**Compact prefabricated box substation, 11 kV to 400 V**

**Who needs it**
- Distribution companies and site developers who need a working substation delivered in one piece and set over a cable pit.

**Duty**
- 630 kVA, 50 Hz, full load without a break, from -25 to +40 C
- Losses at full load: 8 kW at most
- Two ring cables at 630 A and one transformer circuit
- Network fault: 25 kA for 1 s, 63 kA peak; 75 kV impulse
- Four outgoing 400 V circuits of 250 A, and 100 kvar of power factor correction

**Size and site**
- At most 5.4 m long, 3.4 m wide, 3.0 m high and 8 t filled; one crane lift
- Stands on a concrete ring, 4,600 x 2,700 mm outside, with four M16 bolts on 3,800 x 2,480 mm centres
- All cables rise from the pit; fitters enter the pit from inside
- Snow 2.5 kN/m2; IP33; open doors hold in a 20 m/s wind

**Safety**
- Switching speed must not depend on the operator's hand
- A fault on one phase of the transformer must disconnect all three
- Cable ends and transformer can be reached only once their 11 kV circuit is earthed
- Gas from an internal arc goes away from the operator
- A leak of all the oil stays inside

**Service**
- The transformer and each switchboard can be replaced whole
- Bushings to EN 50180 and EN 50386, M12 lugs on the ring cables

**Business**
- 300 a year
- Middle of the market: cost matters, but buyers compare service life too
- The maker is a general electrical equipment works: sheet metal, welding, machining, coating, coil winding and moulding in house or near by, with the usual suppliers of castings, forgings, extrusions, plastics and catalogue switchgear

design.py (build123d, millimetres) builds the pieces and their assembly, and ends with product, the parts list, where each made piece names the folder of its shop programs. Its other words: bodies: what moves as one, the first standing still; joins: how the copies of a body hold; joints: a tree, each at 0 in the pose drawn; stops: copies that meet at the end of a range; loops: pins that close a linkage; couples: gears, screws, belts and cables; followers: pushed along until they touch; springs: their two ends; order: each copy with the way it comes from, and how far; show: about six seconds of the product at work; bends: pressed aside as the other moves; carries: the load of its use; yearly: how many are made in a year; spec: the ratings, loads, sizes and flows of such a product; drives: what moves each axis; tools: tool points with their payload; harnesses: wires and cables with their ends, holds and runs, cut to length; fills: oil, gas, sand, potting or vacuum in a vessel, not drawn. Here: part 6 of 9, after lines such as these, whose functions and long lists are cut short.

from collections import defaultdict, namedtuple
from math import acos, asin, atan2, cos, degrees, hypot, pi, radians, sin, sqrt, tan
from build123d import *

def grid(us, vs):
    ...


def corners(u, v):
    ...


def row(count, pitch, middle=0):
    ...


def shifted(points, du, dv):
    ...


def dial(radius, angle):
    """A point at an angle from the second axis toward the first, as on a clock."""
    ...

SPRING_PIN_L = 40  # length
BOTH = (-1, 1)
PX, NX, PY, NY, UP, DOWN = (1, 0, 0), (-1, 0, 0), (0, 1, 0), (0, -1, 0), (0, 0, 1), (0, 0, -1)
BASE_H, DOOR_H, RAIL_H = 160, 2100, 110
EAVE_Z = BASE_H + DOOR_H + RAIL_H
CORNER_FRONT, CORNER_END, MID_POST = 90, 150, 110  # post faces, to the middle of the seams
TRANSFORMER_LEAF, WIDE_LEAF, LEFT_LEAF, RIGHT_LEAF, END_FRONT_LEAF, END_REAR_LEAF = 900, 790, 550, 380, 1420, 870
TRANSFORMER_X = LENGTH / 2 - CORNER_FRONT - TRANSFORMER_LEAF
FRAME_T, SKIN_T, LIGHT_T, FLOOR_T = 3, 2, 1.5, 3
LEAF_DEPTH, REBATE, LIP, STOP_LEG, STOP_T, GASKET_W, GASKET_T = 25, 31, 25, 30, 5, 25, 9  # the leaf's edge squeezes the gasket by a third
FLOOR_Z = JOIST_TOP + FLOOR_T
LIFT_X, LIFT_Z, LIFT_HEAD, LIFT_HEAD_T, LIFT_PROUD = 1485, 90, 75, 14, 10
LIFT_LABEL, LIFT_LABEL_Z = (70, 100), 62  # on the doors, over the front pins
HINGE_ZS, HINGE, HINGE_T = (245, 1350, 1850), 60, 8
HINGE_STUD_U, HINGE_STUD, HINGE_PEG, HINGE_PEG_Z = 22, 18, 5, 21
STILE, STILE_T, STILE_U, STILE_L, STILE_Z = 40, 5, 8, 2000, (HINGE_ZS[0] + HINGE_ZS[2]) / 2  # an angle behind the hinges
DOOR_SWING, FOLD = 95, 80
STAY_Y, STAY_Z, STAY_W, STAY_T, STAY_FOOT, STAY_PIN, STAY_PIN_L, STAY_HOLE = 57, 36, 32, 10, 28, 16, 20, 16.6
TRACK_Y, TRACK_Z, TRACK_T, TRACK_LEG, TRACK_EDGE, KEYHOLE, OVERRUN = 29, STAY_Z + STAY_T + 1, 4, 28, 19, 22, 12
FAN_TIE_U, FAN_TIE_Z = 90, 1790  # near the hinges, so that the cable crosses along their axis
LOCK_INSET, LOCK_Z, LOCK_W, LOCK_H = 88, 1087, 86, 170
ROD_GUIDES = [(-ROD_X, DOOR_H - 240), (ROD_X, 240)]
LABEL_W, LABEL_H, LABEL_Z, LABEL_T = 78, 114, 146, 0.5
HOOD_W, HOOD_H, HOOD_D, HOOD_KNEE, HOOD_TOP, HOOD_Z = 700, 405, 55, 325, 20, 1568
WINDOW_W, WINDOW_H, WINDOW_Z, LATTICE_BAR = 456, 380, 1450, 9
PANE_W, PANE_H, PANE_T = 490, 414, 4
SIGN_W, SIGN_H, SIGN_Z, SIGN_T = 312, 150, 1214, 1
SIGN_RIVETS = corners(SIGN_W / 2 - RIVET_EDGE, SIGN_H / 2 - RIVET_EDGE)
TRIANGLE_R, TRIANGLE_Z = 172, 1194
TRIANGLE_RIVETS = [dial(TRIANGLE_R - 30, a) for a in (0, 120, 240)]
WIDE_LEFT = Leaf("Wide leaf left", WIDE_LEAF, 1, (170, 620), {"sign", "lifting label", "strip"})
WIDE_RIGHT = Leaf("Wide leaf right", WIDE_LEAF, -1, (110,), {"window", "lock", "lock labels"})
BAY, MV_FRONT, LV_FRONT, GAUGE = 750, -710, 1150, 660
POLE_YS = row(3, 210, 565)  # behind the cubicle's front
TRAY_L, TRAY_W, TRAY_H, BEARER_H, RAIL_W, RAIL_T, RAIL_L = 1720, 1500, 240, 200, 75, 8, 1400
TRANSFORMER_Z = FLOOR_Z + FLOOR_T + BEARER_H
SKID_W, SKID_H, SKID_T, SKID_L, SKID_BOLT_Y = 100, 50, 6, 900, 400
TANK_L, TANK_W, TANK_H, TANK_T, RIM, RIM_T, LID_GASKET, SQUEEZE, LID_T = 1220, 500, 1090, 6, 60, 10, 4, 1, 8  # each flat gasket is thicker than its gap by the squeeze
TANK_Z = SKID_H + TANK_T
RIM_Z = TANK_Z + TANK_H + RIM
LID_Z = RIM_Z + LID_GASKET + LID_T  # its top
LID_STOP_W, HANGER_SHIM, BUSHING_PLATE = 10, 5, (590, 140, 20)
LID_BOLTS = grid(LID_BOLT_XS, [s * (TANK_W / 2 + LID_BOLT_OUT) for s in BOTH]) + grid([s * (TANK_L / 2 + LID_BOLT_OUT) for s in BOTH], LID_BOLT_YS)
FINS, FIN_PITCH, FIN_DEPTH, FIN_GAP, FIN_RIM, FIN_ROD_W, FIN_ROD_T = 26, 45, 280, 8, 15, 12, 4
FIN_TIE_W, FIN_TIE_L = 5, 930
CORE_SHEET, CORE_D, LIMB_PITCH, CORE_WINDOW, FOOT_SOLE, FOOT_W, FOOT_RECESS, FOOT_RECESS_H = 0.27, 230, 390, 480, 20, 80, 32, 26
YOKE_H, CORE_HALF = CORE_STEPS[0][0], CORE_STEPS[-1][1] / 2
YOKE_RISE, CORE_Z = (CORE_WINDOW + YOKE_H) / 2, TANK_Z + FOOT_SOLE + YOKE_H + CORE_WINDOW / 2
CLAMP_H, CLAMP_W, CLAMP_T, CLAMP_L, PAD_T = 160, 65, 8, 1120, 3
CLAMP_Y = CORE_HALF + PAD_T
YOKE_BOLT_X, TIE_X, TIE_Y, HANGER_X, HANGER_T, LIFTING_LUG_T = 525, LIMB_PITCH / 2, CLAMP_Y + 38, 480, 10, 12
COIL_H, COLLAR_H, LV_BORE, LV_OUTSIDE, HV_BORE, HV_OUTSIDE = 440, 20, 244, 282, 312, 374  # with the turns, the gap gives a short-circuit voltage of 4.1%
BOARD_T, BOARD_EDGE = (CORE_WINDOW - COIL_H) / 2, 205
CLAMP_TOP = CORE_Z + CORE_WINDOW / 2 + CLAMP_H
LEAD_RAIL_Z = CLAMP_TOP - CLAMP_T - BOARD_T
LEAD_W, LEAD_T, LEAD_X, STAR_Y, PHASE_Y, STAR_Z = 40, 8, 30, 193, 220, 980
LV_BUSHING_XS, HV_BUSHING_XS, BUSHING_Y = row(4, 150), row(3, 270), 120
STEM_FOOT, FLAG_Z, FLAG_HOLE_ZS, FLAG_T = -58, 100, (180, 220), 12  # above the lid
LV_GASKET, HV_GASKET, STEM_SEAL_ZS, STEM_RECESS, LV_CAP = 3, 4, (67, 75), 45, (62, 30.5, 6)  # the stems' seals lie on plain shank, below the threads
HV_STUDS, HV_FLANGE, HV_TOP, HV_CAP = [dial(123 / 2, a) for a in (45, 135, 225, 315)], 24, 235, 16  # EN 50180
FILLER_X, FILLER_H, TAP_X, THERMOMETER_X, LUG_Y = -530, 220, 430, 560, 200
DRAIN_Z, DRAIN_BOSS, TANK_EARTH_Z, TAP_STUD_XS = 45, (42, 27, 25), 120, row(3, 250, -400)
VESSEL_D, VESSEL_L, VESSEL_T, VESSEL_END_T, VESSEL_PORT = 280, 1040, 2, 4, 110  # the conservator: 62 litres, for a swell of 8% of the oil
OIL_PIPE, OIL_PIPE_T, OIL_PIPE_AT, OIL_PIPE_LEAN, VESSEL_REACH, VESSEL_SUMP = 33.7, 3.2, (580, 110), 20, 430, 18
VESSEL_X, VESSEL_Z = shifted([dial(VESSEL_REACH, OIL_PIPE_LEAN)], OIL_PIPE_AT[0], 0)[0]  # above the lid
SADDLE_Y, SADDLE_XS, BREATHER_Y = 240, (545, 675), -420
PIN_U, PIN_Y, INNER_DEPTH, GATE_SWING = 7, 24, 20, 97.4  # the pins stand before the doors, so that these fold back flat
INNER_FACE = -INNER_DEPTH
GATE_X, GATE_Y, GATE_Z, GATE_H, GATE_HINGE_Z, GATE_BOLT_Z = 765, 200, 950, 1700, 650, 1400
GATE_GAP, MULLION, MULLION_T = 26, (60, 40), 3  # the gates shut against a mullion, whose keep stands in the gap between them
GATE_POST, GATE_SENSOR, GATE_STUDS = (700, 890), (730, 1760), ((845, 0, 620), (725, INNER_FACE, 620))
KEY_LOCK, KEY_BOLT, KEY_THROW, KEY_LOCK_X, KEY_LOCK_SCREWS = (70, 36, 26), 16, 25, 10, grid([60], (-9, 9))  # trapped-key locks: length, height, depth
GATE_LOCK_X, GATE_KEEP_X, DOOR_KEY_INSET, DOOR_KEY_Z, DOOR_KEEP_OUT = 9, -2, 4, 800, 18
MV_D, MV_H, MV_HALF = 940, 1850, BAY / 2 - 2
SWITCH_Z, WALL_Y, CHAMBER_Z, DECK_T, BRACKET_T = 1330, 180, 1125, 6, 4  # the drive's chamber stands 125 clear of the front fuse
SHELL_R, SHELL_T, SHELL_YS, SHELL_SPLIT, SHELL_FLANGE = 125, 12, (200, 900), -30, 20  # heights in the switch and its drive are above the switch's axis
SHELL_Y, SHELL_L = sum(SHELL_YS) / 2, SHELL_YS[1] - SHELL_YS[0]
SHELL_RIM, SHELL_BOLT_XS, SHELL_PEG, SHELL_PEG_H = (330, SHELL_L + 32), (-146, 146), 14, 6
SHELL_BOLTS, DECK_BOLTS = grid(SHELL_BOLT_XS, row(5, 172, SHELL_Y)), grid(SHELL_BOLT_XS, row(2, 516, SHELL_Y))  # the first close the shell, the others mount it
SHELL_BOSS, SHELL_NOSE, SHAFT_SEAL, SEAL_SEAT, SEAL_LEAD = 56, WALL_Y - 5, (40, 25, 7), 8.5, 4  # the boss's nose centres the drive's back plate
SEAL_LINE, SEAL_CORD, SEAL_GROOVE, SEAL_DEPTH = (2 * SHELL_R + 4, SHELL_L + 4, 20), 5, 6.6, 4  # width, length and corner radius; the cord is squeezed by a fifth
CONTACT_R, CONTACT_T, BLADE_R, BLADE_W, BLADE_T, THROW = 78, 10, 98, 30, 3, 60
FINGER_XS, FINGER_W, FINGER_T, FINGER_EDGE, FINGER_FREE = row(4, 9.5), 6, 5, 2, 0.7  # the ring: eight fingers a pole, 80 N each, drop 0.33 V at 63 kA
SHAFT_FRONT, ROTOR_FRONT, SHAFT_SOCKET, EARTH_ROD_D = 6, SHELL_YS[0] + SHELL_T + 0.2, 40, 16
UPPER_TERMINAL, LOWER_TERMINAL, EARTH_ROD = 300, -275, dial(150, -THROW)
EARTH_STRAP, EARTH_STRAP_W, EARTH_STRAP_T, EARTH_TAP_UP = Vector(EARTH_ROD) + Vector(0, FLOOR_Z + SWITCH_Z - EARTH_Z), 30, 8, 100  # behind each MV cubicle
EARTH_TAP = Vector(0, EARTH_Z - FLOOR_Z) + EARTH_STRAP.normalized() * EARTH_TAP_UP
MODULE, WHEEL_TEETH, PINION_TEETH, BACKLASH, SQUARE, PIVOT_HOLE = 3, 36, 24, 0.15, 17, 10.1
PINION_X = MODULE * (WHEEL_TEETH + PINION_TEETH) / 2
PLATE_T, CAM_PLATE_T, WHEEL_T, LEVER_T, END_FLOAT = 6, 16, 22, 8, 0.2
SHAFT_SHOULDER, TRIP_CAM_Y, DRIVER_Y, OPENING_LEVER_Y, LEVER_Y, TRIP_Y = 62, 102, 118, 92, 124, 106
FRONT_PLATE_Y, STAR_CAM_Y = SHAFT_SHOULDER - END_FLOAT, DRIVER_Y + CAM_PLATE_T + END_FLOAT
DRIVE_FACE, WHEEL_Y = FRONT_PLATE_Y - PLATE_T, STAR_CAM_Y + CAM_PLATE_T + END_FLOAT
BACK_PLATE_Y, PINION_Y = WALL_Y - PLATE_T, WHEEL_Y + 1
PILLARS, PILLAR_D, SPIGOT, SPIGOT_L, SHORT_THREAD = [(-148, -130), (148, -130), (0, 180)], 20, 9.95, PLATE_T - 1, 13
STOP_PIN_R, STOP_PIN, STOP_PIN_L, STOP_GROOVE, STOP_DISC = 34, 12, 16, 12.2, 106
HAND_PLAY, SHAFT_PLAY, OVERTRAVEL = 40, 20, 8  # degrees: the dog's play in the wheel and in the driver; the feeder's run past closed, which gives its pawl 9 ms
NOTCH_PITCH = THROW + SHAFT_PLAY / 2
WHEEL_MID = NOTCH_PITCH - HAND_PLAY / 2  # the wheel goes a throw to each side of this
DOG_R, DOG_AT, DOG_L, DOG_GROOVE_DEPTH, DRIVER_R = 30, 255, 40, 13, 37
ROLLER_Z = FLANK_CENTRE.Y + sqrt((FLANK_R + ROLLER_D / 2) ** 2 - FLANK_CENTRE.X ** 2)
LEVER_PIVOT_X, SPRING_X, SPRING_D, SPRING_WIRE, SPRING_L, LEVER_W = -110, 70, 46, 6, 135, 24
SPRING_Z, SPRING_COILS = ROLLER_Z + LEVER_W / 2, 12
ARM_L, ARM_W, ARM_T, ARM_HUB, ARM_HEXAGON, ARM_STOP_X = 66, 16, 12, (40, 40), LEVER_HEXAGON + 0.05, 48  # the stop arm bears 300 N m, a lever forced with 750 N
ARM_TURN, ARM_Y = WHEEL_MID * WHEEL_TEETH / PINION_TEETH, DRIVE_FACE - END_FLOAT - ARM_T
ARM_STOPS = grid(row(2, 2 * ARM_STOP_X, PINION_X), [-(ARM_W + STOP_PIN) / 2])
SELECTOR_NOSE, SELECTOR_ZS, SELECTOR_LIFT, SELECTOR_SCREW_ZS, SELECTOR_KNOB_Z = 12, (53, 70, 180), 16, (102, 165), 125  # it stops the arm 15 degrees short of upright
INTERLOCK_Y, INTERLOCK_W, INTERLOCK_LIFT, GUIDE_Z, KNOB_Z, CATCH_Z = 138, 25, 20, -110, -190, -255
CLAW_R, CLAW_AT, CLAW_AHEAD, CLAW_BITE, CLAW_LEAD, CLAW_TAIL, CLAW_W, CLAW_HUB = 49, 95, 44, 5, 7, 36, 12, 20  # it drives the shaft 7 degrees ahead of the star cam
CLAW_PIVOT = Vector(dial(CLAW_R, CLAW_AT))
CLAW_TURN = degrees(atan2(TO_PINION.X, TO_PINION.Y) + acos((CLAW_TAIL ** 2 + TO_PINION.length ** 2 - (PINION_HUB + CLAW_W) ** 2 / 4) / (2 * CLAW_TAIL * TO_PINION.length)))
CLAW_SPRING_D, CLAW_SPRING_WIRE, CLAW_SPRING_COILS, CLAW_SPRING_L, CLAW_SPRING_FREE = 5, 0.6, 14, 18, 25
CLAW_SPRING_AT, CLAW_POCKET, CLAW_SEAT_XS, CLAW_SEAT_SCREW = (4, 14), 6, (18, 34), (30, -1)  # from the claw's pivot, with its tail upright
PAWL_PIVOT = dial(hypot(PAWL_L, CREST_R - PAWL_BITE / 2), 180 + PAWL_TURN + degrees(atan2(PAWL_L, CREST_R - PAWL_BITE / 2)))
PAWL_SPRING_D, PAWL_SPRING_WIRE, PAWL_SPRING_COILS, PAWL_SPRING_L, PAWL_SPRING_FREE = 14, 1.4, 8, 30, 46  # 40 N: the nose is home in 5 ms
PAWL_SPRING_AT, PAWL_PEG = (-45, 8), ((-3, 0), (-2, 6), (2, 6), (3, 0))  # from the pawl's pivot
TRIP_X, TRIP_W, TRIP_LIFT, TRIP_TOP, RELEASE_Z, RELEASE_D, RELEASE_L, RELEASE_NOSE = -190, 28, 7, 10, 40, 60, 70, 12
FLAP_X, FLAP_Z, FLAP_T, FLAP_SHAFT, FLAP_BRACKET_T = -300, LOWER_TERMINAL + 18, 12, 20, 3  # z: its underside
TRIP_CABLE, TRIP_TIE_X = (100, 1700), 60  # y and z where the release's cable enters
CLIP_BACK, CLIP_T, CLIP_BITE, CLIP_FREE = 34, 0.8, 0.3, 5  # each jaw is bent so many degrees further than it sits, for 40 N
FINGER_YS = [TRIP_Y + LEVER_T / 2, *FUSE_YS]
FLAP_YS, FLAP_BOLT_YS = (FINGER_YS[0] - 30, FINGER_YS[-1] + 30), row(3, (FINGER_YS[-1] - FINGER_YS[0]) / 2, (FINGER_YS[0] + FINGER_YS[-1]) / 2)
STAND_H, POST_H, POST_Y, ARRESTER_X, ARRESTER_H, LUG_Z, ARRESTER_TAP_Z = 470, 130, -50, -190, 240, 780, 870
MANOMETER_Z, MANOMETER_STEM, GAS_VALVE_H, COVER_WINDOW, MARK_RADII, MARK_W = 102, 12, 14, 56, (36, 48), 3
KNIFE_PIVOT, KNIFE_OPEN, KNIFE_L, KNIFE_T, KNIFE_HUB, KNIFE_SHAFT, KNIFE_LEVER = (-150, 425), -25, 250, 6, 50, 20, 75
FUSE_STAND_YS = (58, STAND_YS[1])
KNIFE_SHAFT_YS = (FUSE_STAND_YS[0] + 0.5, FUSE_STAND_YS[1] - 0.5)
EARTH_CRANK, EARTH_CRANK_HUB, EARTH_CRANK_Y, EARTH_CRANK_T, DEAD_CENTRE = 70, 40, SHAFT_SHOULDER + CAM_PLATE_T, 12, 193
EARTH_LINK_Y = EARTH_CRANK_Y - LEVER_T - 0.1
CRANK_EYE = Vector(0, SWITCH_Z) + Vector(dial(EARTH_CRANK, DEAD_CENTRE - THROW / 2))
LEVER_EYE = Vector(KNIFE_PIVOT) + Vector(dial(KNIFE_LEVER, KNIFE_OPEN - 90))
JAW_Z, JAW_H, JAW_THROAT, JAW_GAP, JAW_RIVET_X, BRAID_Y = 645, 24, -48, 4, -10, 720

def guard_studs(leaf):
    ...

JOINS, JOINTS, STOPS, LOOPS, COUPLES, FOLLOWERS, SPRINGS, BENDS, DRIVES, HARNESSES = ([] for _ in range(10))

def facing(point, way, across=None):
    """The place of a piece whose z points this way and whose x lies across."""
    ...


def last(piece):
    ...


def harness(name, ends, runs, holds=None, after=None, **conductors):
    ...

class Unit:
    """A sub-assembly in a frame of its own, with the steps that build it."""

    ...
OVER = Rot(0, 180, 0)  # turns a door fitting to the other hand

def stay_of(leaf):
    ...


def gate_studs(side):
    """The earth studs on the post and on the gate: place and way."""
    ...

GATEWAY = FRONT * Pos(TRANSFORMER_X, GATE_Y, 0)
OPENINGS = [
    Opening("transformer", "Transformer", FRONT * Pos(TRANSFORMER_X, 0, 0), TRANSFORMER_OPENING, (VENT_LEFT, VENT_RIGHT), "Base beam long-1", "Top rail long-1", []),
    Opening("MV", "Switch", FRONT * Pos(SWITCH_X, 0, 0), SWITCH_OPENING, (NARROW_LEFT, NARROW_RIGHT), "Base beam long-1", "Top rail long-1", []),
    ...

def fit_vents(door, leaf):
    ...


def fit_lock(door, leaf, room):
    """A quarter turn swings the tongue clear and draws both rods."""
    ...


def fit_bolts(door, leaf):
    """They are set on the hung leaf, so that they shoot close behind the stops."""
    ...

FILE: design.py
def build_door(frame, leaf, name, room, seam):
    """A leaf with all that it carries, built on the bench. Gives it, its sheet, and the moves that free it."""
    door = frame.aside(name, Pos(seam, 0, 0), name)
    hand, turn, middle = leaf.hand, OVER if leaf.hand < 0 else Location(), leaf.hand * leaf.width / 2
    sheet = door.put(leaf.piece)
    for k, u in enumerate(leaf.ribs):
        door.put("Stiffener" if k else "Hinge stiffener", Pos(hand * u, SKIN_T, DOOR_H / 2), PY, weld=sheet)  # stitch welds
    if "stay" in leaf.has:
        stile = door.put("Hinge stile", Pos(0, 0, STILE_Z) * turn, PY, weld=sheet)
        door.put(f"{stay_of(leaf).kind} stay track", Pos(0, 0, TRACK_Z + TRACK_T / 2) * turn, PY, weld=[sheet, stile])
    if "lock" in leaf.has:
        door.put("Rod guide", [Pos(hand * (leaf.width - LOCK_INSET) + x, 0, z) for x, z in ROD_GUIDES], PY, weld=sheet)
    if "strip" in leaf.has:
        edge = Pos(hand * leaf.width, 0, DOOR_H / 2) * turn
        door.put("Meeting gasket", edge, (hand, 0, 0), glue=door.put("Meeting strip", edge, PY, weld=sheet))
    if "window" in leaf.has:
        door.put("Window pane", facing((middle, SKIN_T, WINDOW_Z), PY), PY, glue=sheet)  # bedded in sealant
        door.put("Glazing bar", [Pos(middle, SKIN_T, WINDOW_Z) * flip * Pos(0, 0, PANE_H / 2) for flip in (Location(), OVER)], PY, weld=sheet)
    if "vents" in leaf.has:
        door.put("Tie bridge", Pos(hand * FAN_TIE_U, SKIN_T, FAN_TIE_Z) * Rot(0, 90, 0), PY, weld=sheet)
        fit_vents(door, leaf)
    for feature, piece, z, rivets in (("sign", "Room sign", SIGN_Z, SIGN_RIVETS), ("triangle", "Warning sign", TRIANGLE_Z, TRIANGLE_RIVETS)):
        if feature in leaf.has:
            door.put(piece, facing((middle, 0, z), NY), NY)
            door.screws("Sign rivet", [(middle + u, -SIGN_T, z + v) for u, v in rivets], NY)
    if "lock labels" in leaf.has:
        door.put("Lock label", [facing((hand * (leaf.width - LOCK_INSET), 0, LOCK_Z + s * LABEL_Z), NY) for s in BOTH], NY, glue=sheet)
    if "lifting label" in leaf.has:
        door.put("Lifting label", facing((-hand * LIFT_X - door.at.position.X, 0, LIFT_LABEL_Z), NY), NY, glue=sheet)
    for z in HINGE_ZS:
        door.step([door.add("Hinge fixed wing", Pos(0, 0, z) * turn, frame.body), door.add("Hinge moving wing", Pos(0, 0, z) * turn)], NY)
    door.screws("Flange nut M8", [(hand * HINGE_STUD_U, SKIN_T + STILE_T * ("stay" in leaf.has), z) for z in HINGE_ZS], PY, HINGE_STUD)
    frame.mount(door, NY, 150)
    frame.screws("Flange nut M8", [(seam - hand * HINGE_STUD_U, FRAME_T if frame.body == "station" else SKIN_T, z) for z in HINGE_ZS], PY, 100)
    hung = Unit(name, door.at, name, frame.steps)
    if "key lock" in leaf.has:
        fit_key_lock(hung.within(Pos(DOOR_KEY_INSET - leaf.width, 0, DOOR_KEY_Z)), f"{name} key bolt", True, KEY_FREED)
        return door, sheet, KEY_FREED | {f"{name} key bolt": KEY_THROW} | fit_lock(hung, leaf, room)
    return door, sheet, fit_lock(hung, leaf, room) if "lock" in leaf.has else fit_bolts(hung, leaf)


def lay_stay_arm(frame, door, leaf):
    """It is laid on its pillar before the leaf is hung over it."""
    stay, name = stay_of(leaf), door + " stay"
    turn = degrees(atan2(TRACK_Y - STAY_Y, leaf.hand * (stay.shut - stay.pivot)))
    frame.put(f"{stay.kind} stay arm", Pos(leaf.hand * stay.pivot, STAY_Y, STAY_Z) * Rot(0, 0, turn), body=name)
    frame.joint(name, "hinge", (leaf.hand * stay.pivot, STAY_Y, STAY_Z + STAY_T / 2), UP)


def fit_stay(frame, door, leaf):
    """The knob's collar rides on the track."""
    stay, name = stay_of(leaf), door + " stay"
    pin = leaf.hand * stay.shut, TRACK_Y
    knob = frame.put("Stay knob", Pos(*pin, STAY_Z + STAY_T), [(0, 0, 20), (0, 75, 0)], body=name, glue=last(f"{stay.kind} stay arm"))
    LOOPS.append({"type": "slot", "between": [door, name], "at": frame.point(*pin, TRACK_Z + TRACK_T / 2), "axis": list(UP), "along": frame.way(PX)})
    return knob, last(f"{stay.kind} stay track")


def hang_doors(station, opening):
    """The right-hand leaf has the lock and opens first. Gives the moves that open the whole doorway."""
    frame, room, hung = station.within(opening.at), opening.name, []
    gasket = frame.put(f"{opening.kind} door gasket", Pos(0, REBATE, 0), NY, glue=opening.stops)
    for leaf in opening.leaves:
        name = f"{room} {'left ' if leaf.hand > 0 else 'right '}door" if len(opening.leaves) > 1 else f"{room} door"
        seam = -leaf.hand * opening.width / 2
        jamb = frame.within(Pos(seam, 0, 0))
        lay_stay_arm(jamb, name, leaf)
        door, sheet, frees = build_door(frame, leaf, name, room, seam)
        bond_leaf(jamb, Unit(name, door.at, name, frame.steps), leaf)
        hung.append((door, leaf, "station", DOOR_SWING, frees, [(sheet, gasket), fit_stay(jamb, name, leaf)], last("Meeting gasket")))
    for (carrier, narrow, *_, seal), leaf in zip(hung[:], (WIDE_LEFT, WIDE_RIGHT) if room == "MV" else ()):
        door, sheet, frees = build_door(Unit(room, carrier.at, carrier.body, frame.steps), leaf, carrier.name.replace("door", "wide door"), room, narrow.hand * narrow.width)
        bond_folding_leaf(Unit(room, door.at, carrier.body, frame.steps), narrow, Unit(door.name, door.at, door.body, frame.steps), leaf)
        toward_hood = leaf.hand < 0
        swing = 180 - degrees(atan2(HOOD_D - 2 * HINGE_T, narrow.width + MID_POST + (TRANSFORMER_LEAF - HOOD_W) / 2)) if toward_hood else 180
        rest = (sheet, "Fan hood-1") if toward_hood else (last("Hinge moving wing"), last("Hinge fixed wing"))
        hung.append((door, leaf, carrier.body, round(swing, 2), frees, [(sheet, seal), rest], None))
    moves = {}
    for door, leaf, on, swing, frees, stops, _ in hung[::-1]:
        moves |= frees
        door.joint(door.name, "hinge", (0, -HINGE_T, HINGE_ZS[1]), (0, 0, -leaf.hand), (0, swing), on, stops, after=dict(moves))
        moves[door.name] = min(swing, DOOR_SWING if on == "station" else FOLD)
    return moves


def fit_fin_wall(side, name, floor):
    panel = side.aside(name)
    wall = panel.put("Fin wall", Pos(-TANK_L / 2, 0, 0), weld=floor)
    panel.put("Fin tie", [Pos(x, FIN_DEPTH / 2, (TANK_H - FIN_TIE_L) / 2) for x in row(FINS, FIN_PITCH)], NY, FIN_DEPTH, weld=wall)  # spot welds through both faces, 60 apart
    side.mount(panel)
    return wall


def fit_conservator(lid, sheet):
    """It takes the oil's swell, so that the fins bear only the oil's head. Gives the seats of its three fittings."""
    vessel, length = lid.aside("conservator", Pos(VESSEL_X, 0, VESSEL_Z)), DRAIN_BOSS[2]
    shell = vessel.put("Conservator shell")
    ports = [("Breather", shell, (0, BREATHER_Y, VESSEL_D / 2 - 6), UP)]  # it unscrews for topping up
    for fitting, way, across in (("Level gauge", NY, NX), ("Drain valve", PY, DOWN)):
        end = vessel.put("Conservator end", facing(Vector(way) * VESSEL_L / 2, way, across), way, weld=shell)
        ports.append((fitting, end, Vector(way) * (VESSEL_L / 2 + VESSEL_END_T) + Vector(across) * VESSEL_PORT, way))
    for _, wall, at, way in ports:
        vessel.screws("Drain boss", [at], way, weld=wall)
    lid.put("Conservator saddle", [Pos(0, s * SADDLE_Y, 0) for s in BOTH], weld=[sheet, shell])
    lid.put("Oil pipe", Pos(*OIL_PIPE_AT, 0) * Rot(0, OIL_PIPE_LEAN, 0), weld=[sheet, shell])
    lean = dial(1, OIL_PIPE_LEAN)
    lid.mount(vessel, (lean[0], 0, lean[1]))
    return [(fitting, Vector(VESSEL_X, 0, VESSEL_Z) + Vector(at) + Vector(way) * length, way) for fitting, _, at, way in ports]


def build_tank(transformer):
    floor = transformer.put("Tank floor", Pos(0, 0, SKID_H))
    transformer.put("Skid", [Pos(x, 0, 0) for x in row(2, GAUGE)], DOWN, weld=floor)
    sides, ends = [transformer.within(Rot(0, 0, turn) * Pos(0, TANK_W / 2, TANK_Z)) for turn in (0, 180)], [transformer.within(Rot(0, 0, turn) * Pos(0, TANK_L / 2, TANK_Z)) for turn in (90, 270)]
    walls = [fit_fin_wall(side, f"{name} fin wall", floor) for side, name in zip(sides, ("rear", "front"))]
    plates = [end.put(piece, weld=[floor, *walls]) for end, piece in zip(ends, ("Tank end", "Tank drain end"))]
    rims = [side.put("Tank rim long", Pos(0, 0, TANK_H + RIM), weld=wall) for side, wall in zip(sides, walls)]
    stop = Pos(0, RIM - LID_STOP_W / 2, TANK_H + RIM)
    for side, wall, rim, end, sheet in zip(sides, walls, rims, ends, plates):
        end.put("Lid stop", stop, weld=end.put("Tank rim end", Pos(0, 0, TANK_H + RIM), weld=[sheet, *rims]))
        side.put("Lid stop", [Pos(x, 0, 0) * stop for x in row(2, TANK_L - TANK_W)], weld=rim)
        side.put("Fin rod", [Pos(0, LIGHT_T + FIN_DEPTH, z) for z in (FIN_RIM + 20, TANK_H - FIN_RIM - 20)], PY, weld=wall)
    ends[0].screws("Earth boss", [(0, TANK_T, TANK_EARTH_Z)], PY, weld=plates[0])
    ends[1].screws("Drain boss", [(0, TANK_T, DRAIN_Z)], PY, weld=plates[1])
    ends[1].screws("Drain valve", [(0, TANK_T + 25, DRAIN_Z)], PY)


def clamp_yoke(core, yoke, limbs):
    """Two channels on pressboard pads, drawn together by bolts beyond the yoke's ends. The yoke lies toward +z."""
    for turn in (0, 180):
        side = core.within(Rot(0, 0, turn))
        pad = side.put("Yoke pad", facing((0, CORE_HALF, (CORE_WINDOW + CLAMP_H) / 2), PY), glue=[yoke, *limbs])
        side.put("Yoke clamp", Pos(0, CLAMP_Y, CORE_WINDOW / 2), glue=pad)
    core.bolts("Yoke bolt", "Lap nut M16", [(s * YOKE_BOLT_X, CLAMP_Y + CLAMP_T, YOKE_RISE) for s in BOTH], PY, 2 * (CLAMP_Y + CLAMP_T), 350, 80)


def fit_coil(core, x, phase):
    """The leads are TIG-welded across the foil's first and last turn, and dressed flush before any pressboard is near. Gives the star lead and the HV winding."""
    coil = core.aside(f"coil {phase}", Pos(x, 0, -COIL_H / 2))
    low = coil.put("LV winding")
    star = coil.put("Star lead", Pos(-LEAD_X, 0, COIL_H), UP, COIL_H, weld=low)
    coil.put(f"Phase lead {phase}", Pos(LEAD_X, 0, COIL_H), PY, 150, weld=low)
    coil.put("Core tube", way=DOWN, travel=COIL_H + 20, glue=low)
    barrier = coil.put("Barrier tube", way="wound", glue=low)
    collar = coil.put("End collar", Pos(0, 0, COIL_H - COLLAR_H), DOWN, COIL_H + 20)
    high = coil.put("HV winding", Pos(0, 0, COLLAR_H), "wound", glue=[barrier, collar])
    coil.put("End collar", way=DOWN, glue=high)
    core.mount(coil, UP, 700)
    return star, high


def build_active_part(active):
    """Gives its three HV windings."""
    core, top = active.within(Pos(0, 0, CORE_Z)), COIL_H / 2
    yoke = core.put("Yoke", OVER * Pos(0, 0, YOKE_RISE))
    limbs = [core.put("Centre limb"), *core.put("Outer limb", [Rot(0, 0, turn) * Pos(LIMB_PITCH, 0, 0) for turn in (0, 180)])]
    clamp_yoke(core.within(OVER), yoke, limbs)
    active.put("Core foot", [Pos(s * HANGER_X, 0, TANK_Z) for s in BOTH], DOWN)
    for y in (-TIE_Y, TIE_Y):
        active.bolts("Foot bolt", "Lap nut M12", [(s * HANGER_X, y, TANK_Z + FOOT_RECESS_H) for s in BOTH], DOWN, FOOT_SOLE + YOKE_H - CLAMP_H + CLAMP_T - FOOT_RECESS_H, 120, 20, (0, y, 0))
    core.put("Pressure board", [Rot(0, 0, turn) * Pos(0, 0, -CORE_WINDOW / 2) for turn in (0, 180)])
    middle = fit_coil(core, 0, "b")  # first, as the leads of the other two lean over it
    stars, windings = zip(fit_coil(core, -LIMB_PITCH, "a"), middle, fit_coil(core, LIMB_PITCH, "c"))
    core.put("Pressure board", Rot(0, 0, 180) * Pos(0, 0, top), NY)
    core.put("Lead board", Pos(0, 0, top), [(0, 0, BOARD_T), (CLAMP_L, 0, 0)])
    core.screws("Tie rod", [(x, y, 270) for x, y in corners(TIE_X, TIE_Y)], UP, 600)
    clamp_yoke(core, core.put("Yoke", Pos(0, 0, YOKE_RISE), [(0, 0, YOKE_H + 5), (0, -400, 0)]), limbs)
    for way, s in grid((UP, DOWN), BOTH):
        core.screws("Lap nut M12", [(x, s * TIE_Y, way[2] * (CORE_WINDOW / 2 + CLAMP_T)) for x in (-TIE_X, TIE_X)], way)
    star = active.put("Star bar", facing((-LEAD_X, STAR_Y, STAR_Z), PY), UP, weld=stars)
    active.put("Neutral lead", Pos(LV_BUSHING_XS[0], 0, STAR_Z), weld=star)
    return windings


def build_lid(lid):
    sheet = lid.put("Tank lid", Pos(0, 0, -LID_T))
    lid.put("Bushing plate", Pos(0, BUSHING_Y, -LID_T), weld=sheet)
    lid.put("Core hanger", [Pos(x, y, CLAMP_TOP + HANGER_SHIM - LID_Z) * Rot(0, 0, 180 * (x < 0)) for x, y in corners(HANGER_X, TIE_Y)], DOWN, weld=sheet)
    lid.put("Lifting lug", [Pos(s * HANGER_X, -s * LUG_Y, 0) for s in BOTH], weld=sheet)
    lid.put("Filler pipe", Pos(FILLER_X, 0, 0), weld=sheet)
    lid.put("Drain boss", Pos(THERMOMETER_X, 0, 0), weld=sheet)
    fittings = fit_conservator(lid, sheet)
    lid.put("Bushing stud", [Pos(x + u, v - BUSHING_Y, 0) for x in HV_BUSHING_XS for u, v in HV_STUDS], weld=sheet)
    lv, hv = (lambda z=0: [Pos(x, BUSHING_Y, z) for x in LV_BUSHING_XS]), (lambda z=0: [Pos(x, -BUSHING_Y, z) for x in HV_BUSHING_XS])
    lid.put("LV gasket", lv(-SQUEEZE / 2))
    lid.put("LV porcelain", lv())
    lid.put("LV inner porcelain", lv(), DOWN)
    lid.put("LV stem", lv(), DOWN, 220)
    lid.put("Stem seal", lv(STEM_SEAL_ZS[0] - SQUEEZE))
    lid.put("LV cap", lv(STEM_SEAL_ZS[1]))
    lid.put("Stem nut", lv(STEM_SEAL_ZS[1] + LV_CAP[2]))
    lid.put("Terminal flag", lv())
    lid.put("HV gasket", hv(-SQUEEZE / 2))
    lid.put("HV porcelain", hv(), UP, 150)
    for s in BOTH:
        lid.put("HV flange half", [place * Rot(0, 0, s * 90) for place in hv(HV_FLANGE)], [(0, 0, 30), (0, s * 90, 0)])
    for u, v in HV_STUDS:
        lid.put("Nut M10", [place * Pos(u, v, 0) for place in hv(HV_FLANGE + 6)], [(0, 0, 25), (0, v, 0)])
    lid.put("HV stem", hv(), DOWN, 420)
    lid.put("Cap seal", hv(HV_TOP - SQUEEZE / 2))
    lid.put("HV cap", hv(HV_TOP))
    lid.put("HV nut", hv(HV_TOP + HV_CAP))
    tap = [lid.add("Tap changer", Pos(TAP_X, 0, 0)), lid.add("Tap knob", Pos(TAP_X, 0, 0), "tap knob")]
    lid.step(tap, DOWN)
    lid.put("Stem nut", Pos(TAP_X, 0, 0))
    lid.joint("tap knob", "hinge", (TAP_X, 0, 0), UP, (-60, 60), stops=[tap, tap], holds_by=tap)
    lid.put("Thermometer", Pos(THERMOMETER_X, 0, DRAIN_BOSS[2]), [(0, 0, 178), (-80, 0, 0), (0, 0, 600)])
    lid.put("Relief valve", Pos(FILLER_X, 0, FILLER_H))
    for piece, seat, way in fittings:
        lid.screws(piece, [seat], way)


def build_tray(station):
    room = station.within(Pos(TRANSFORMER_X, 0, FLOOR_Z))
    pan = room.put("Oil tray", weld=["Transformer floor-1", "Relief floor-1"])
    room.put("Transformer rail", [Rot(0, 0, turn) * Pos(GAUGE / 2, 0, FLOOR_T) for turn in (0, 180)], weld=pan)
    room.put("Oil tray end", [facing((0, way[1] * TRAY_W / 2, (TRAY_H + FLOOR_T) / 2), way) for way in (NY, PY)], weld=pan)


def build_transformer(station):
    site = station.within(Pos(TRANSFORMER_X, 0, TRANSFORMER_Z))
    transformer, active, lid = site.aside("transformer"), site.aside("active part"), site.aside("lid", Pos(0, 0, LID_Z))
    build_tank(transformer)
    windings = build_active_part(active)
    build_lid(lid)
    active.put("Hanger shim", [Pos(x, y, CLAMP_TOP) for x, y in corners(HANGER_X, TIE_Y)])
    active.mount(lid)
    active.put("Lead rail", Pos(0, 0, LEAD_RAIL_Z), NY)
    for bolt, y, rail in (("Foot bolt", -TIE_Y, BOARD_T), ("Bolt M12x40", TIE_Y, 0)):
        active.bolts(bolt, "Lap nut M12", [(s * HANGER_X, y, CLAMP_TOP + HANGER_SHIM + HANGER_T) for s in BOTH], UP, HANGER_T + HANGER_SHIM + CLAMP_T + rail, 90, 45)
    wire_windings(active, windings)
    earth_core(active, last("Bolt M12x40"))
    active.screws("Lap screw M12", [(x, BUSHING_Y, LID_Z + STEM_FOOT - LEAD_T) for x in LV_BUSHING_XS], DOWN, 100)
    transformer.put("Lid gasket", Pos(0, 0, RIM_Z - SQUEEZE / 2))
    transformer.mount(active, UP, 1250)
    transformer.screws("Lap screw M10", [(x, y, LID_Z) for x, y in LID_BOLTS if x < SADDLE_XS[0]], UP, 40)
    transformer.put("Lap screw M10", [Pos(x, y, LID_Z) for x, y in LID_BOLTS if x > SADDLE_XS[0]], [(0, 0, 32), (500, 0, 0)])  # under the conservator
    site.mount(transformer, UP, 2200)
    for x, y in corners(GAUGE / 2, SKID_BOLT_Y):
        site.put("Lap bolt", Pos(x, y, SKID_T), [(0, 0, 55), (0, y / 2, 0)])
        site.put("Lap nut M16", facing((x, y, -RAIL_T), DOWN), [(0, 0, -40), (x / 4, 0, 0), (0, y / 2, 0)])


def hang_inner_door(frame, name, leaf, post, x, zs, swing, rest, hand=1, **more):
    """Two weld-on hinges at x, in front of a frame face on y = 0; rest: the two copies that meet when it is wide open."""
    for z in zs:
        place = Pos(x, -PIN_Y, z) * (OVER if hand < 0 else Location())
        pair = [frame.add("Pin hinge fixed", place, weld=post), frame.add("Pin hinge moving", place, name, weld=leaf)]
        frame.step(pair, NY, 40)
    frame.joint(name, "hinge", (x, -PIN_Y, zs[0]), (0, 0, -hand), (0, swing), stops=[(leaf, post), rest], **more)


def build_gates(station):
    """The bolt of the right gate's key lock passes through the mullion's keep and then the left gate's: it pins both gates to the frame."""
    frame, leaves = station.within(GATEWAY), []
    for s, side in zip(BOTH, ("left", "right")):
        post, gate, studs = f"Gate post {side}-1", frame.aside(f"{side} gate", body=f"{side} gate"), gate_studs(s)
        leaves.append(gate.put("Guard gate", Pos(s * (GATE_X - PIN_U), INNER_FACE, GATE_Z) * Rot(0, 90 + s * 90, 0)))
        if side == "left":
            gate.put("Gate keep", facing((-GATE_GAP / 2, 0, GATE_BOLT_Z), PX, UP), PX, weld=leaves[-1])
        lug = fit_earth_stud(gate, leaves[-1], studs[1])
        frame.mount(gate, NY)
        hang_inner_door(frame, f"{side} gate", leaves[-1], post, s * GATE_X, row(2, 2 * GATE_HINGE_Z, GATE_Z), GATE_SWING, (leaves[-1], f"Fan frame-{len(leaves)}"), -s,
                        after=KEY_FREED | {"gate bolt": KEY_THROW}, behind="transformer")
        frame.put("Sensor nut", facing((s * GATE_SENSOR[0], 0, GATE_SENSOR[1]), NY), [(-s * 70, 0, 0), (0, 30, 0)])
        frame.screws("Gate sensor", [(s * GATE_SENSOR[0], FRAME_T, GATE_SENSOR[1])], PY, 80)
        bond(gate.name, {"door": lug, "frame": bond_nut(frame, studs[0], DOWN)}, 300, frame.point(s * (GATE_X + 20), -45, GATE_STUDS[0][2] - 140))
    lock = Unit("gate", frame.at * Pos(GATE_LOCK_X, INNER_FACE, GATE_BOLT_Z), "right gate", frame.steps)
    fit_key_lock(lock, "gate bolt", True, KEY_FREED)


def fit_key_lock(seat, name, shot, after):
    """shot: whether its bolt stands out while the station is in service."""
    pair = [seat.add("Key lock"), seat.add("Key lock bolt", Pos(-KEY_THROW * shot, 0, 0), name)]
    seat.step(pair, [(KEY_THROW, 0, 0), (0, -50, 0)])
    seat.put("Serrated screw M5x12", [facing((x, SKIN_T, z), PY) for x, z in KEY_LOCK_SCREWS], [(0, 130, 0), (0, 0, EAVE_Z)])
    seat.joint(name, "slide", (0, -KEY_LOCK[2] / 2, 0), PX if shot else NX, (0, KEY_THROW), stops=[pair, pair], holds_by=pair, after=after)


def weld_guard_studs(station):
    for opening, posts in zip(OPENINGS[3:5], (("Corner post right-1", "Middle post-3"), ("Middle post-3", "Corner post plain-1"))):
        studs = guard_studs(opening.leaves[0])
        for post, places in zip(posts, (studs[:2], studs[2:])):
            station.within(opening.at).screws("Guard stud", [(x, REBATE + FRAME_T, z) for x, z in places], PY, weld=post)


def fit_end_guards(station):
    for opening in OPENINGS[3:5]:
        frame = station.within(opening.at)
        frame.put(f"{opening.kind} guard", way=[(0, 34, 0), (0, 0, DOOR_H + RAIL_H)])
        frame.screws("Flange nut M8", [(x, REBATE + FRAME_T + LIGHT_T, z) for x, z in guard_studs(opening.leaves[0])], PY)


def blade_places():
    return [facing((0, y + way[1] * CONTACT_T / 2, 0), way) for y in POLE_YS for way in (NY, PY)]


def finger_places():
    return [Pos(x, 0, 0) * place for place in blade_places() for x in FINGER_XS]


def build_switch(cubicle, name):
    body, axis = f"{name} switch", cubicle.within(Pos(0, 0, SWITCH_Z))
    switch, rotor, lower = axis.aside(f"{name} load switch"), axis.aside(f"{name} rotor", body=body), axis.aside(f"{name} lower shell")
    poles, rear = [Pos(0, y, 0) for y in POLE_YS], SHELL_Y + SHELL_RIM[1] / 2
    earths = switch.put("Earth contact", poles)
    switch.put("Earth rod", Pos(EARTH_ROD[0], MV_D, EARTH_ROD[1]), PY, 500, solder=earths)
    shell = switch.put("Upper shell", way=PY, travel=SHELL_RIM[1], overmould=earths + switch.put("Upper contact", poles))
    casting, blades, places = ("Rotor", "Switch blade", blade_places()) if name == "feeder" else ("Ring rotor", "Contact finger", finger_places())
    rotor.put(casting, overmould=rotor.put(blades, places))
    switch.mount(rotor, DOWN, 150)
    switch.screws("Rotor pivot", [(0, rear, 0)], PY, 70, glue=shell)  # both are bonded gas-tight with epoxy
    switch.screws("Gas valve", [(0, SHELL_YS[0], MANOMETER_Z)], NY, glue=shell)
    switch.screws("Shaft seal", [(0, SHELL_NOSE + SEAL_SEAT, 0)], NY, press=shell)
    switch.put("Switch shaft", Location(), NY, body=body)
    lower.put("Lower shell", way=DOWN, overmould=lower.put("Lower contact", poles))
    lower.put("Shell gasket", Pos(0, SHELL_Y, SHELL_SPLIT - SEAL_DEPTH / 2))
    switch.mount(lower, DOWN)
    switch.put("Shell nut bar", [Pos(x, SHELL_Y, SHELL_SPLIT - SHELL_FLANGE) for x in SHELL_BOLT_XS], DOWN, 200)
    switch.screws("Shell bolt", [(x, y, SHELL_SPLIT + SHELL_FLANGE) for x, y in SHELL_BOLTS], UP, 60)
    cubicle.mount(switch, UP, 300)
    axis.screws("Shell bolt", [(x, y, SHELL_SPLIT + SHELL_FLANGE) for x, y in DECK_BOLTS], UP, 60)


def unlatched(name):
    """What moves before this bay's switch can. The trip bar need only be lifted to leave closed; from there the pawl rides on the cam's rim"""
    return {"feeder trip": TRIP_LIFT} if name == "feeder" else {}


def drive_at(name, wheel, cam, blades):
    """The three joints of a drive, from the angles of its wheel, its star cam and its blades. Each joint is measured from the member before it."""
    return {f"{name} wheel": wheel, f"{name} star cam": cam - wheel, f"{name} switch": blades - cam}


def earthed(name):
    return unlatched(name) | drive_at(name, WHEEL_MID + THROW, 2 * NOTCH_PITCH, 2 * THROW)


def unbarred(name):
    return earthed(name) | {f"{name} interlock": INTERLOCK_LIFT}


KEY_FREED = unbarred("feeder") | {"feeder key lock": KEY_THROW}  # the gates' key comes out only with the feeder locked at earthed

def build_trip(drive, cam):
    y, (x, z), ((u, v),) = FINGER_YS[0], PAWL_PIVOT, shifted([PAWL_PIVOT], *PAWL_SPRING_AT)
    bar = drive.put("Trip bar", Pos(TRIP_X, TRIP_Y, 0), DOWN, 260, "feeder trip")
    seat = Pos(TRIP_X, y, RELEASE_Z)
    drive.put("Latch nut", facing((TRIP_X, y, RELEASE_Z - BRACKET_T), DOWN), NY)
    release = [drive.add("Trip release", seat), drive.add("Release plunger", seat, "feeder trip")]
    drive.step(release, UP, 60)
    spring = drive.put("Pawl spring", Pos(u, y, v), [(0, 0, -20), (0, -200, 0)])
    pawl = drive.put("Pawl", Pos(x, TRIP_Y, z), NY, 200, "feeder pawl")
    drive.screws("Pivot screw", [(x, TRIP_Y - 0.1, z)], NY)
    drive.screws("Interlock knob", [(TRIP_X, TRIP_Y, KNOB_Z)], NY, body="feeder trip", glue=bar)
    drive.joint("feeder trip", "slide", (TRIP_X, y, RELEASE_Z), UP, (0, TRIP_LIFT), stops=[release] * 2)
    drive.joint("feeder pawl", "hinge", (x, y, z), PY, (-1, 6))
    FOLLOWERS.append({"joint": "feeder pawl", "between": [pawl, bar, cam], "toward": -1})
    SPRINGS.append({"copy": spring, "from": ["feeder pawl", drive.point(u, y, v)], "to": ["station", drive.point(u, y, v + PAWL_SPRING_L)]})
    DRIVES.append({"joint": "feeder trip", "by": release, "rated": 170, "peak": 280, "speed": 200, "brake": False})
    LOOPS.append({"type": "slot", "between": ["feeder trip", "striker flap"], "at": drive.point(TRIP_X, y, FLAP_Z + FLAP_T / 2), "axis": list(PY), "along": list(PX)})


def fit_flap(cubicle):
    """Gives the bracket, to which the cubicle's side is welded."""
    flap, body = cubicle.aside("striker flap", Pos(FLAP_X, 0, SWITCH_Z + FLAP_Z - FLAP_SHAFT / 2)), "striker flap"
    flap.put("Flap shaft", body=body)
    flap.put("Striker flap", Pos(0, 0, FLAP_SHAFT / 2), body=body)
    flap.screws("Serrated screw M8x25", [(0, y, FLAP_SHAFT / 2 + FLAP_T) for y in FLAP_BOLT_YS], UP, body=body)
    bracket = flap.put("Flap bracket", way=NX)
    for y, way in zip(FLAP_YS, (NY, PY)):
        flap.screws("Crank pin", [(0, y + 5 * way[1], 0)], way, body=body)
    cubicle.mount(flap, NX, 350)
    flap.joint(body, "hinge", (0, FLAP_YS[0], 0), NY)
    return bracket


def build_drive_frame(drive, name):
    frame, trips = drive.aside(f"{name} drive frame"), name == "feeder"
    sheet = frame.put("Drive back plate", Pos(0, BACK_PLATE_Y, 0))
    pillars = [("Drive pillar", PILLARS), ("Lever pillar", [(LEVER_PIVOT_X, ROLLER_Z)]), ("Guide pillar", [(0, GUIDE_Z)])]
    for piece, places in pillars + [("Opening lever pillar", [(-LEVER_PIVOT_X, ROLLER_Z)]), ("Pawl pillar", [PAWL_PIVOT])] * trips:
        frame.screws(piece, [(x, BACK_PLATE_Y, z) for x, z in places], NY, weld=sheet)
    frame.put("Spring seat", Pos(SPRING_X, 0, SPRING_Z + SPRING_L), NY, weld=sheet)
    wall = frame.put("Feeder drive wall" if trips else "Drive wall", Pos(0, 0, -SWITCH_Z), PY, 250, weld=sheet)
    if trips:
        frame.put("Opening spring seat", Pos(-SPRING_X, 0, SPRING_Z + SPRING_L), NY, weld=sheet)
        frame.put("Pawl spring seat", Pos(PAWL_PIVOT[0] + PAWL_SPRING_AT[0], 0, PAWL_PIVOT[1] + PAWL_SPRING_AT[1] + PAWL_SPRING_L), NY, weld=sheet)
        frame.put("Release bracket", Pos(TRIP_X, 0, RELEASE_Z), NY, weld=wall)
        frame.put("Tie bridge", Pos(TRIP_TIE_X, WALL_Y, TRIP_CABLE[1] - SWITCH_Z) * Rot(0, 0, 180), NY, weld=wall)
    frame.put("Door feeler", way=DOWN, weld=wall)
    drive.mount(frame, NY, 220)


def fit_roller_lever(drive, lever, spring, cam, y, hand, span):
    """The spring goes on its guide first, and is drawn up while the lever goes in. hand: 1 if the pivot is at the left. Gives the roller."""
    x, axis, pivot = hand * SPRING_X, y + LEVER_T / 2, hand * LEVER_PIVOT_X
    coil = drive.put(spring, Pos(x, axis, SPRING_Z), NY)
    arm = drive.aside(lever, Pos(0, axis, ROLLER_Z), lever)
    arm.put("Roller lever", Rot(0, 0, 90 - hand * 90) * Pos(0, -LEVER_T / 2, 0))
    roller, = arm.screws("Cam roller", [(0, LEVER_T / 2, 0)], PY)
    drive.mount(arm, NY, 200)
    drive.screws("Pivot screw", [(pivot, y - 0.1, ROLLER_Z)], NY)
    drive.joint(lever, "hinge", (pivot, axis, ROLLER_Z), (0, -hand, 0), span)
    FOLLOWERS.append({"joint": lever, "between": [roller, cam], "toward": -1})
    SPRINGS.append({"copy": coil, "from": [lever, drive.point(x, axis, SPRING_Z)], "to": ["station", drive.point(x, axis, SPRING_Z + SPRING_L)]})
    return roller


def fit_claw(drive, carrier, driver, pinion):
    seat, body, (x, z) = drive.within(Pos(CLAW_PIVOT.X, STAR_CAM_Y - LEVER_T, CLAW_PIVOT.Y) * Rot(0, CLAW_TURN, 0)), "feeder claw", CLAW_SPRING_AT
    claw = seat.put("Closing claw", Pos(0, -0.1, 0), NY, 200, body)
    seat.screws("Pivot screw", [(0, -0.2, 0)], NY, body=carrier)
    spring = seat.put("Claw spring", facing((x, LEVER_T / 2, z), PX), [(5, 0, 0), (0, -200, 0)], body=carrier)
    seat.put("Claw spring seat", way=[(5, 0, 0), (0, -200, 0)], body=carrier)
    seat.screws("Serrated screw M8x16", [(CLAW_SEAT_SCREW[0], 0, CLAW_SEAT_SCREW[1])], NY, body=carrier)
    seat.joint(body, "hinge", (0, LEVER_T / 2, 0), PY, (round(CLAW_AT - CLAW_TURN, 2), 1), carrier)
    FOLLOWERS.append({"joint": body, "between": [claw, pinion, driver], "toward": -1})
    SPRINGS.append({"copy": spring, "from": [body, seat.point(x, LEVER_T / 2, z)], "to": [carrier, seat.point(x + CLAW_SPRING_L, LEVER_T / 2, z)]})


def fit_front_plate(drive, name, pinion):
    """With the stop arm and the selector on it. Gives the arm and its two stop pins."""
    front, shaft, selector = drive.aside(f"{name} front plate"), f"{name} operating shaft", f"{name} selector"
    sheet = front.put("Drive front plate", Pos(0, DRIVE_FACE, 0))
    front.screws("Stop pin", [(0, DRIVE_FACE, -STOP_PIN_R)], PY, weld=sheet)
    pins = front.screws("Stop pin", [(x, FRONT_PLATE_Y, z) for x, z in ARM_STOPS[::-1]], NY, weld=sheet)
    drive.mount(front, NY, 120)
    drive.screws("Serrated screw M8x16", [(x, DRIVE_FACE, z) for x, z in PILLARS], NY)
    hub, face = drive.within(Pos(PINION_X, ARM_Y, 0) * Rot(0, ARM_TURN, 0)), DRIVE_FACE - LEVER_T - 0.1
    arm = hub.put("Stop arm", way=NY, body=shaft)
    hub.screws("Cross pin", [(-SPRING_PIN_L / 2, ARM_T / 2, 0)], NX, 35, body=shaft, press=[arm, pinion])
    bar = drive.put("Selector", Pos(PINION_X, face, 0), NY, body=selector)
    guide, _ = drive.screws("Pivot screw", [(PINION_X, face - 0.1, z) for z in SELECTOR_SCREW_ZS], NY)
    drive.screws("Selector knob", [(PINION_X, face, SELECTOR_KNOB_Z)], NY, body=selector, glue=bar)
    drive.joint(selector, "slide", (PINION_X, face + LEVER_T / 2, SELECTOR_KNOB_Z), UP, (0, SELECTOR_LIFT), stops=[(bar, guide)] * 2, holds_by="hand")
    return arm, pins


def build_drive(cubicle, name):
    """A snap drive. The wheel pushes the star cam's dog and winds the spring; the blades stay in their contacts, or well clear of them, up to the crest.
    From there the cam flies ahead of the wheel, in the wheel's groove, and throws the blades whatever the hand does. The selector stops the lever at open.
    In the feeder the cam closes the blades through the claw, and winds the opening spring as well. The claw lets go just past closed, the pawl having dropped in:
    the switch is then free to trip, even with the lever held. It is opened by the trip knob, and the lever is taken back to open before it can close again."""
    switch, turner, star, shaft, interlock = (f"{name} {part}" for part in ("switch", "wheel", "star cam", "operating shaft", "interlock"))
    drive, trips, (x, z) = cubicle.within(Pos(0, 0, SWITCH_Z)), name == "feeder", dial(DOG_R, DOG_AT)
    build_drive_frame(drive, name)
    wheel = drive.put("Switch wheel", Pos(0, WHEEL_Y, 0) * Rot(0, 180 / WHEEL_TEETH, 0), NY, 200, turner)
    pinion = drive.put("Operating pinion", Pos(PINION_X, 0, 0) * Rot(0, ARM_TURN, 0), NY, 200, shaft)
    pinned = drive.aside(star, Pos(0, STAR_CAM_Y, 0), star)
    cam = pinned.put("Star cam")
    dog, = pinned.screws("Dog", [(x, (CAM_PLATE_T - DOG_L) / 2, z)], PY, DOG_L, press=cam)
    drive.mount(pinned, NY, 200)
    driver = drive.put("Feeder driver" if trips else "Ring driver", Pos(0, DRIVER_Y, 0), NY, 200, switch)
    roller = fit_roller_lever(drive, f"{name} roller lever", "Drive spring", cam, LEVER_Y, 1, (-1, 12))
    bar = drive.put("Interlock bar", Pos(0, INTERLOCK_Y, 0), DOWN, 200, interlock)
    guide, = drive.screws("Pivot screw", [(0, INTERLOCK_Y - 0.1, GUIDE_Z)], NY)
    drive.screws("Interlock knob", [(0, INTERLOCK_Y, KNOB_Z)], NY, body=interlock, glue=bar)
    if trips:
        fit_claw(drive, star, driver, pinion)
        ramp = drive.put("Trip cam", Pos(0, TRIP_CAM_Y, 0), NY, 200, switch)
        build_trip(drive, ramp)
        fit_roller_lever(drive, "feeder opening lever", "Opening spring", ramp, OPENING_LEVER_Y, -1, (-9, 2))
        drive.screws("Crank spacer", [(0, TRIP_CAM_Y, 0)], NY, 150, body=switch)
        drive.put("Earthing crank", Pos(0, EARTH_CRANK_Y, 0), NY, body=switch)
        hang_earthing_link(cubicle)
    else:
        drive.screws("Cam spacer", [(0, DRIVER_Y, 0)], NY, 150, body=switch)
    drive.put("Feeder stop disc" if trips else "Stop disc", Pos(0, SHAFT_SHOULDER, 0), NY, body=switch)
    arm, pins = fit_front_plate(drive, name, pinion)
    drive.screws("Gas gauge", [(0, SHELL_YS[0] - GAS_VALVE_H, MANOMETER_Z)], NY, 160)
    drive.screws("Position disc", [(0, SHAFT_FRONT, 0)], NY, body=switch)
    drive.screws("Serrated screw M5x12", [(0, SHAFT_FRONT - FRAME_T, 0)], NY, body=switch)
    winding = unlatched(name) | {turner: THROW / 2}
    drive.joint(turner, "hinge", (0, WHEEL_Y + WHEEL_T / 2, 0), PY, (WHEEL_MID - THROW, WHEEL_MID + THROW), stops=[(arm, pin) for pin in pins], holds_by=[roller, cam],
                after=unlatched(name) | {f"{name} selector": SELECTOR_LIFT, star: HAND_PLAY / 2, switch: -SHAFT_PLAY / 2})
    drive.joint(star, "hinge", (0, STAR_CAM_Y + CAM_PLATE_T / 2, 0), PY, (0, HAND_PLAY), turner, [(dog, wheel)] * 2, holds_by=[roller, cam], after=winding | {switch: -SHAFT_PLAY})
    drive.joint(switch, "hinge", (0, STAR_CAM_Y + CAM_PLATE_T / 2, 0), PY, (-SHAFT_PLAY, THROW * trips), star, [(driver, dog)] * 2, after=winding | {star: 0})
    drive.joint(shaft, "hinge", (PINION_X, WHEEL_Y, 0), PY)
    drive.joint(interlock, "slide", (0, INTERLOCK_Y + LEVER_T / 2, GUIDE_Z), UP, (0, INTERLOCK_LIFT), stops=[(bar, guide)] * 2, after=earthed(name),
                holds_by="hand")  # only until the door opens; then the feeler holds it up
    COUPLES.append({"follows": shaft, "drive": turner, "ratio": -WHEEL_TEETH / PINION_TEETH, "between": [pinion, wheel]})


def hang_earthing_link(cubicle):
    hang = CRANK_EYE - LEVER_EYE
    cubicle.put("Earthing link", Pos(CRANK_EYE.X, EARTH_LINK_Y, CRANK_EYE.Y) * Rot(0, degrees(atan2(hang.X, hang.Y)), 0), [(-70, 0, 0), (0, 0, -200)], body="feeder earthing link")
    cubicle.screws("Pivot screw", [(CRANK_EYE.X, EARTH_LINK_Y - 0.1, CRANK_EYE.Y)], NY, body="feeder switch")


def fit_stand(cubicle, piece, bottom, x, post, earth_bar=None):
    """Gives the stand and its three posts."""
    frame = cubicle.put(piece, Pos(x, 0, 0), NX, weld=bottom)  # spot welds
    if earth_bar:
        cubicle.put(earth_bar, Pos(x, 0, 0), NX)
    posts = cubicle.put(post, [Pos(x, y + POST_Y, STAND_H) for y in POLE_YS], NX)
    cubicle.screws("Lap screw M12", [(x, y + POST_Y, STAND_H - FRAME_T - EARTH_STRAP_T * bool(earth_bar)) for y in POLE_YS], DOWN)
    return frame, posts


def fit_earthing_switch(cubicle):
    """As the feeder's switch goes to earthed, three knives earth the fuses' lower ends too."""
    body, link, (x, z) = "feeder earthing knives", "feeder earthing link", KNIFE_PIVOT
    jaws = cubicle.put("Earthing jaw", [Pos(0, y, JAW_Z) for y in POLE_YS], UP, 140)
    cubicle.screws("Jaw rivet", [(JAW_RIVET_X, y + CONTACT_T / 2 + CLIP_T, JAW_Z) for y in POLE_YS], PY)
    knives = cubicle.aside(body, Pos(x, 0, z) * Rot(0, KNIFE_OPEN, 0), body)
    shaft = knives.put("Earthing shaft")
    knives.put("Earthing lever", Pos(0, EARTH_CRANK_Y, 0), NY, weld=shaft)
    for y, jaw in zip(POLE_YS, jaws):
        BENDS.append([jaw, knives.put("Earthing knife", Pos(0, y - KNIFE_T / 2, 0), PY, MV_D - y, solder=shaft)])
    cubicle.mount(knives, [(0, 0, -80), (-200, 0, 0)])
    for y, way in zip(KNIFE_SHAFT_YS, (NY, PY)):
        cubicle.screws("Pivot screw", [(x, y + way[1] * (LEVER_T + 0.2), z)], way, body=body)
    cubicle.screws("Pivot screw", [(LEVER_EYE.X, EARTH_LINK_Y - 0.1, LEVER_EYE.Y)], NY, body=body)
    cubicle.joint(body, "hinge", (x, FUSE_STAND_YS[0], z), PY)
    cubicle.joint(link, "hinge", (CRANK_EYE.X, EARTH_LINK_Y + LEVER_T / 2, CRANK_EYE.Y), PY, on="feeder switch")
    LOOPS.append({"between": [link, body], "at": cubicle.point(LEVER_EYE.X, EARTH_LINK_Y + LEVER_T / 2, LEVER_EYE.Y), "axis": list(PY)})


def earth_knives(cubicle):
    """A braid from their shaft to the earth strap."""
    x, z = KNIFE_PIVOT
    knives = Unit("knives", cubicle.at * Pos(x, 0, z) * Rot(0, KNIFE_OPEN, 0), "feeder earthing knives", cubicle.steps)
    ends = {"shaft": knives.lug("Serrated screw M8x16", 8, (0, BRAID_Y, KNIFE_SHAFT / 2), UP, NX, [(0, 0, 30), (-120, 0, 0), (0, -MV_D, 0)]),
            "strap": cubicle.lug("Serrated screw M8x16", 8, (EARTH_TAP.X, MV_D - SKIN_T, EARTH_TAP.Y), NY, NX, [(0, -30, 0), (150, 0, 0), (0, -MV_D, 0)])}
    harness("Earthing braid", ends, [["shaft", 430, cubicle.point(x - 90, FUSE_STAND_YS[1], z - 90), "strap"]], after=ends["strap"]["on"], wires=[["PE", "strap.1", "shaft.1", BRAID]])
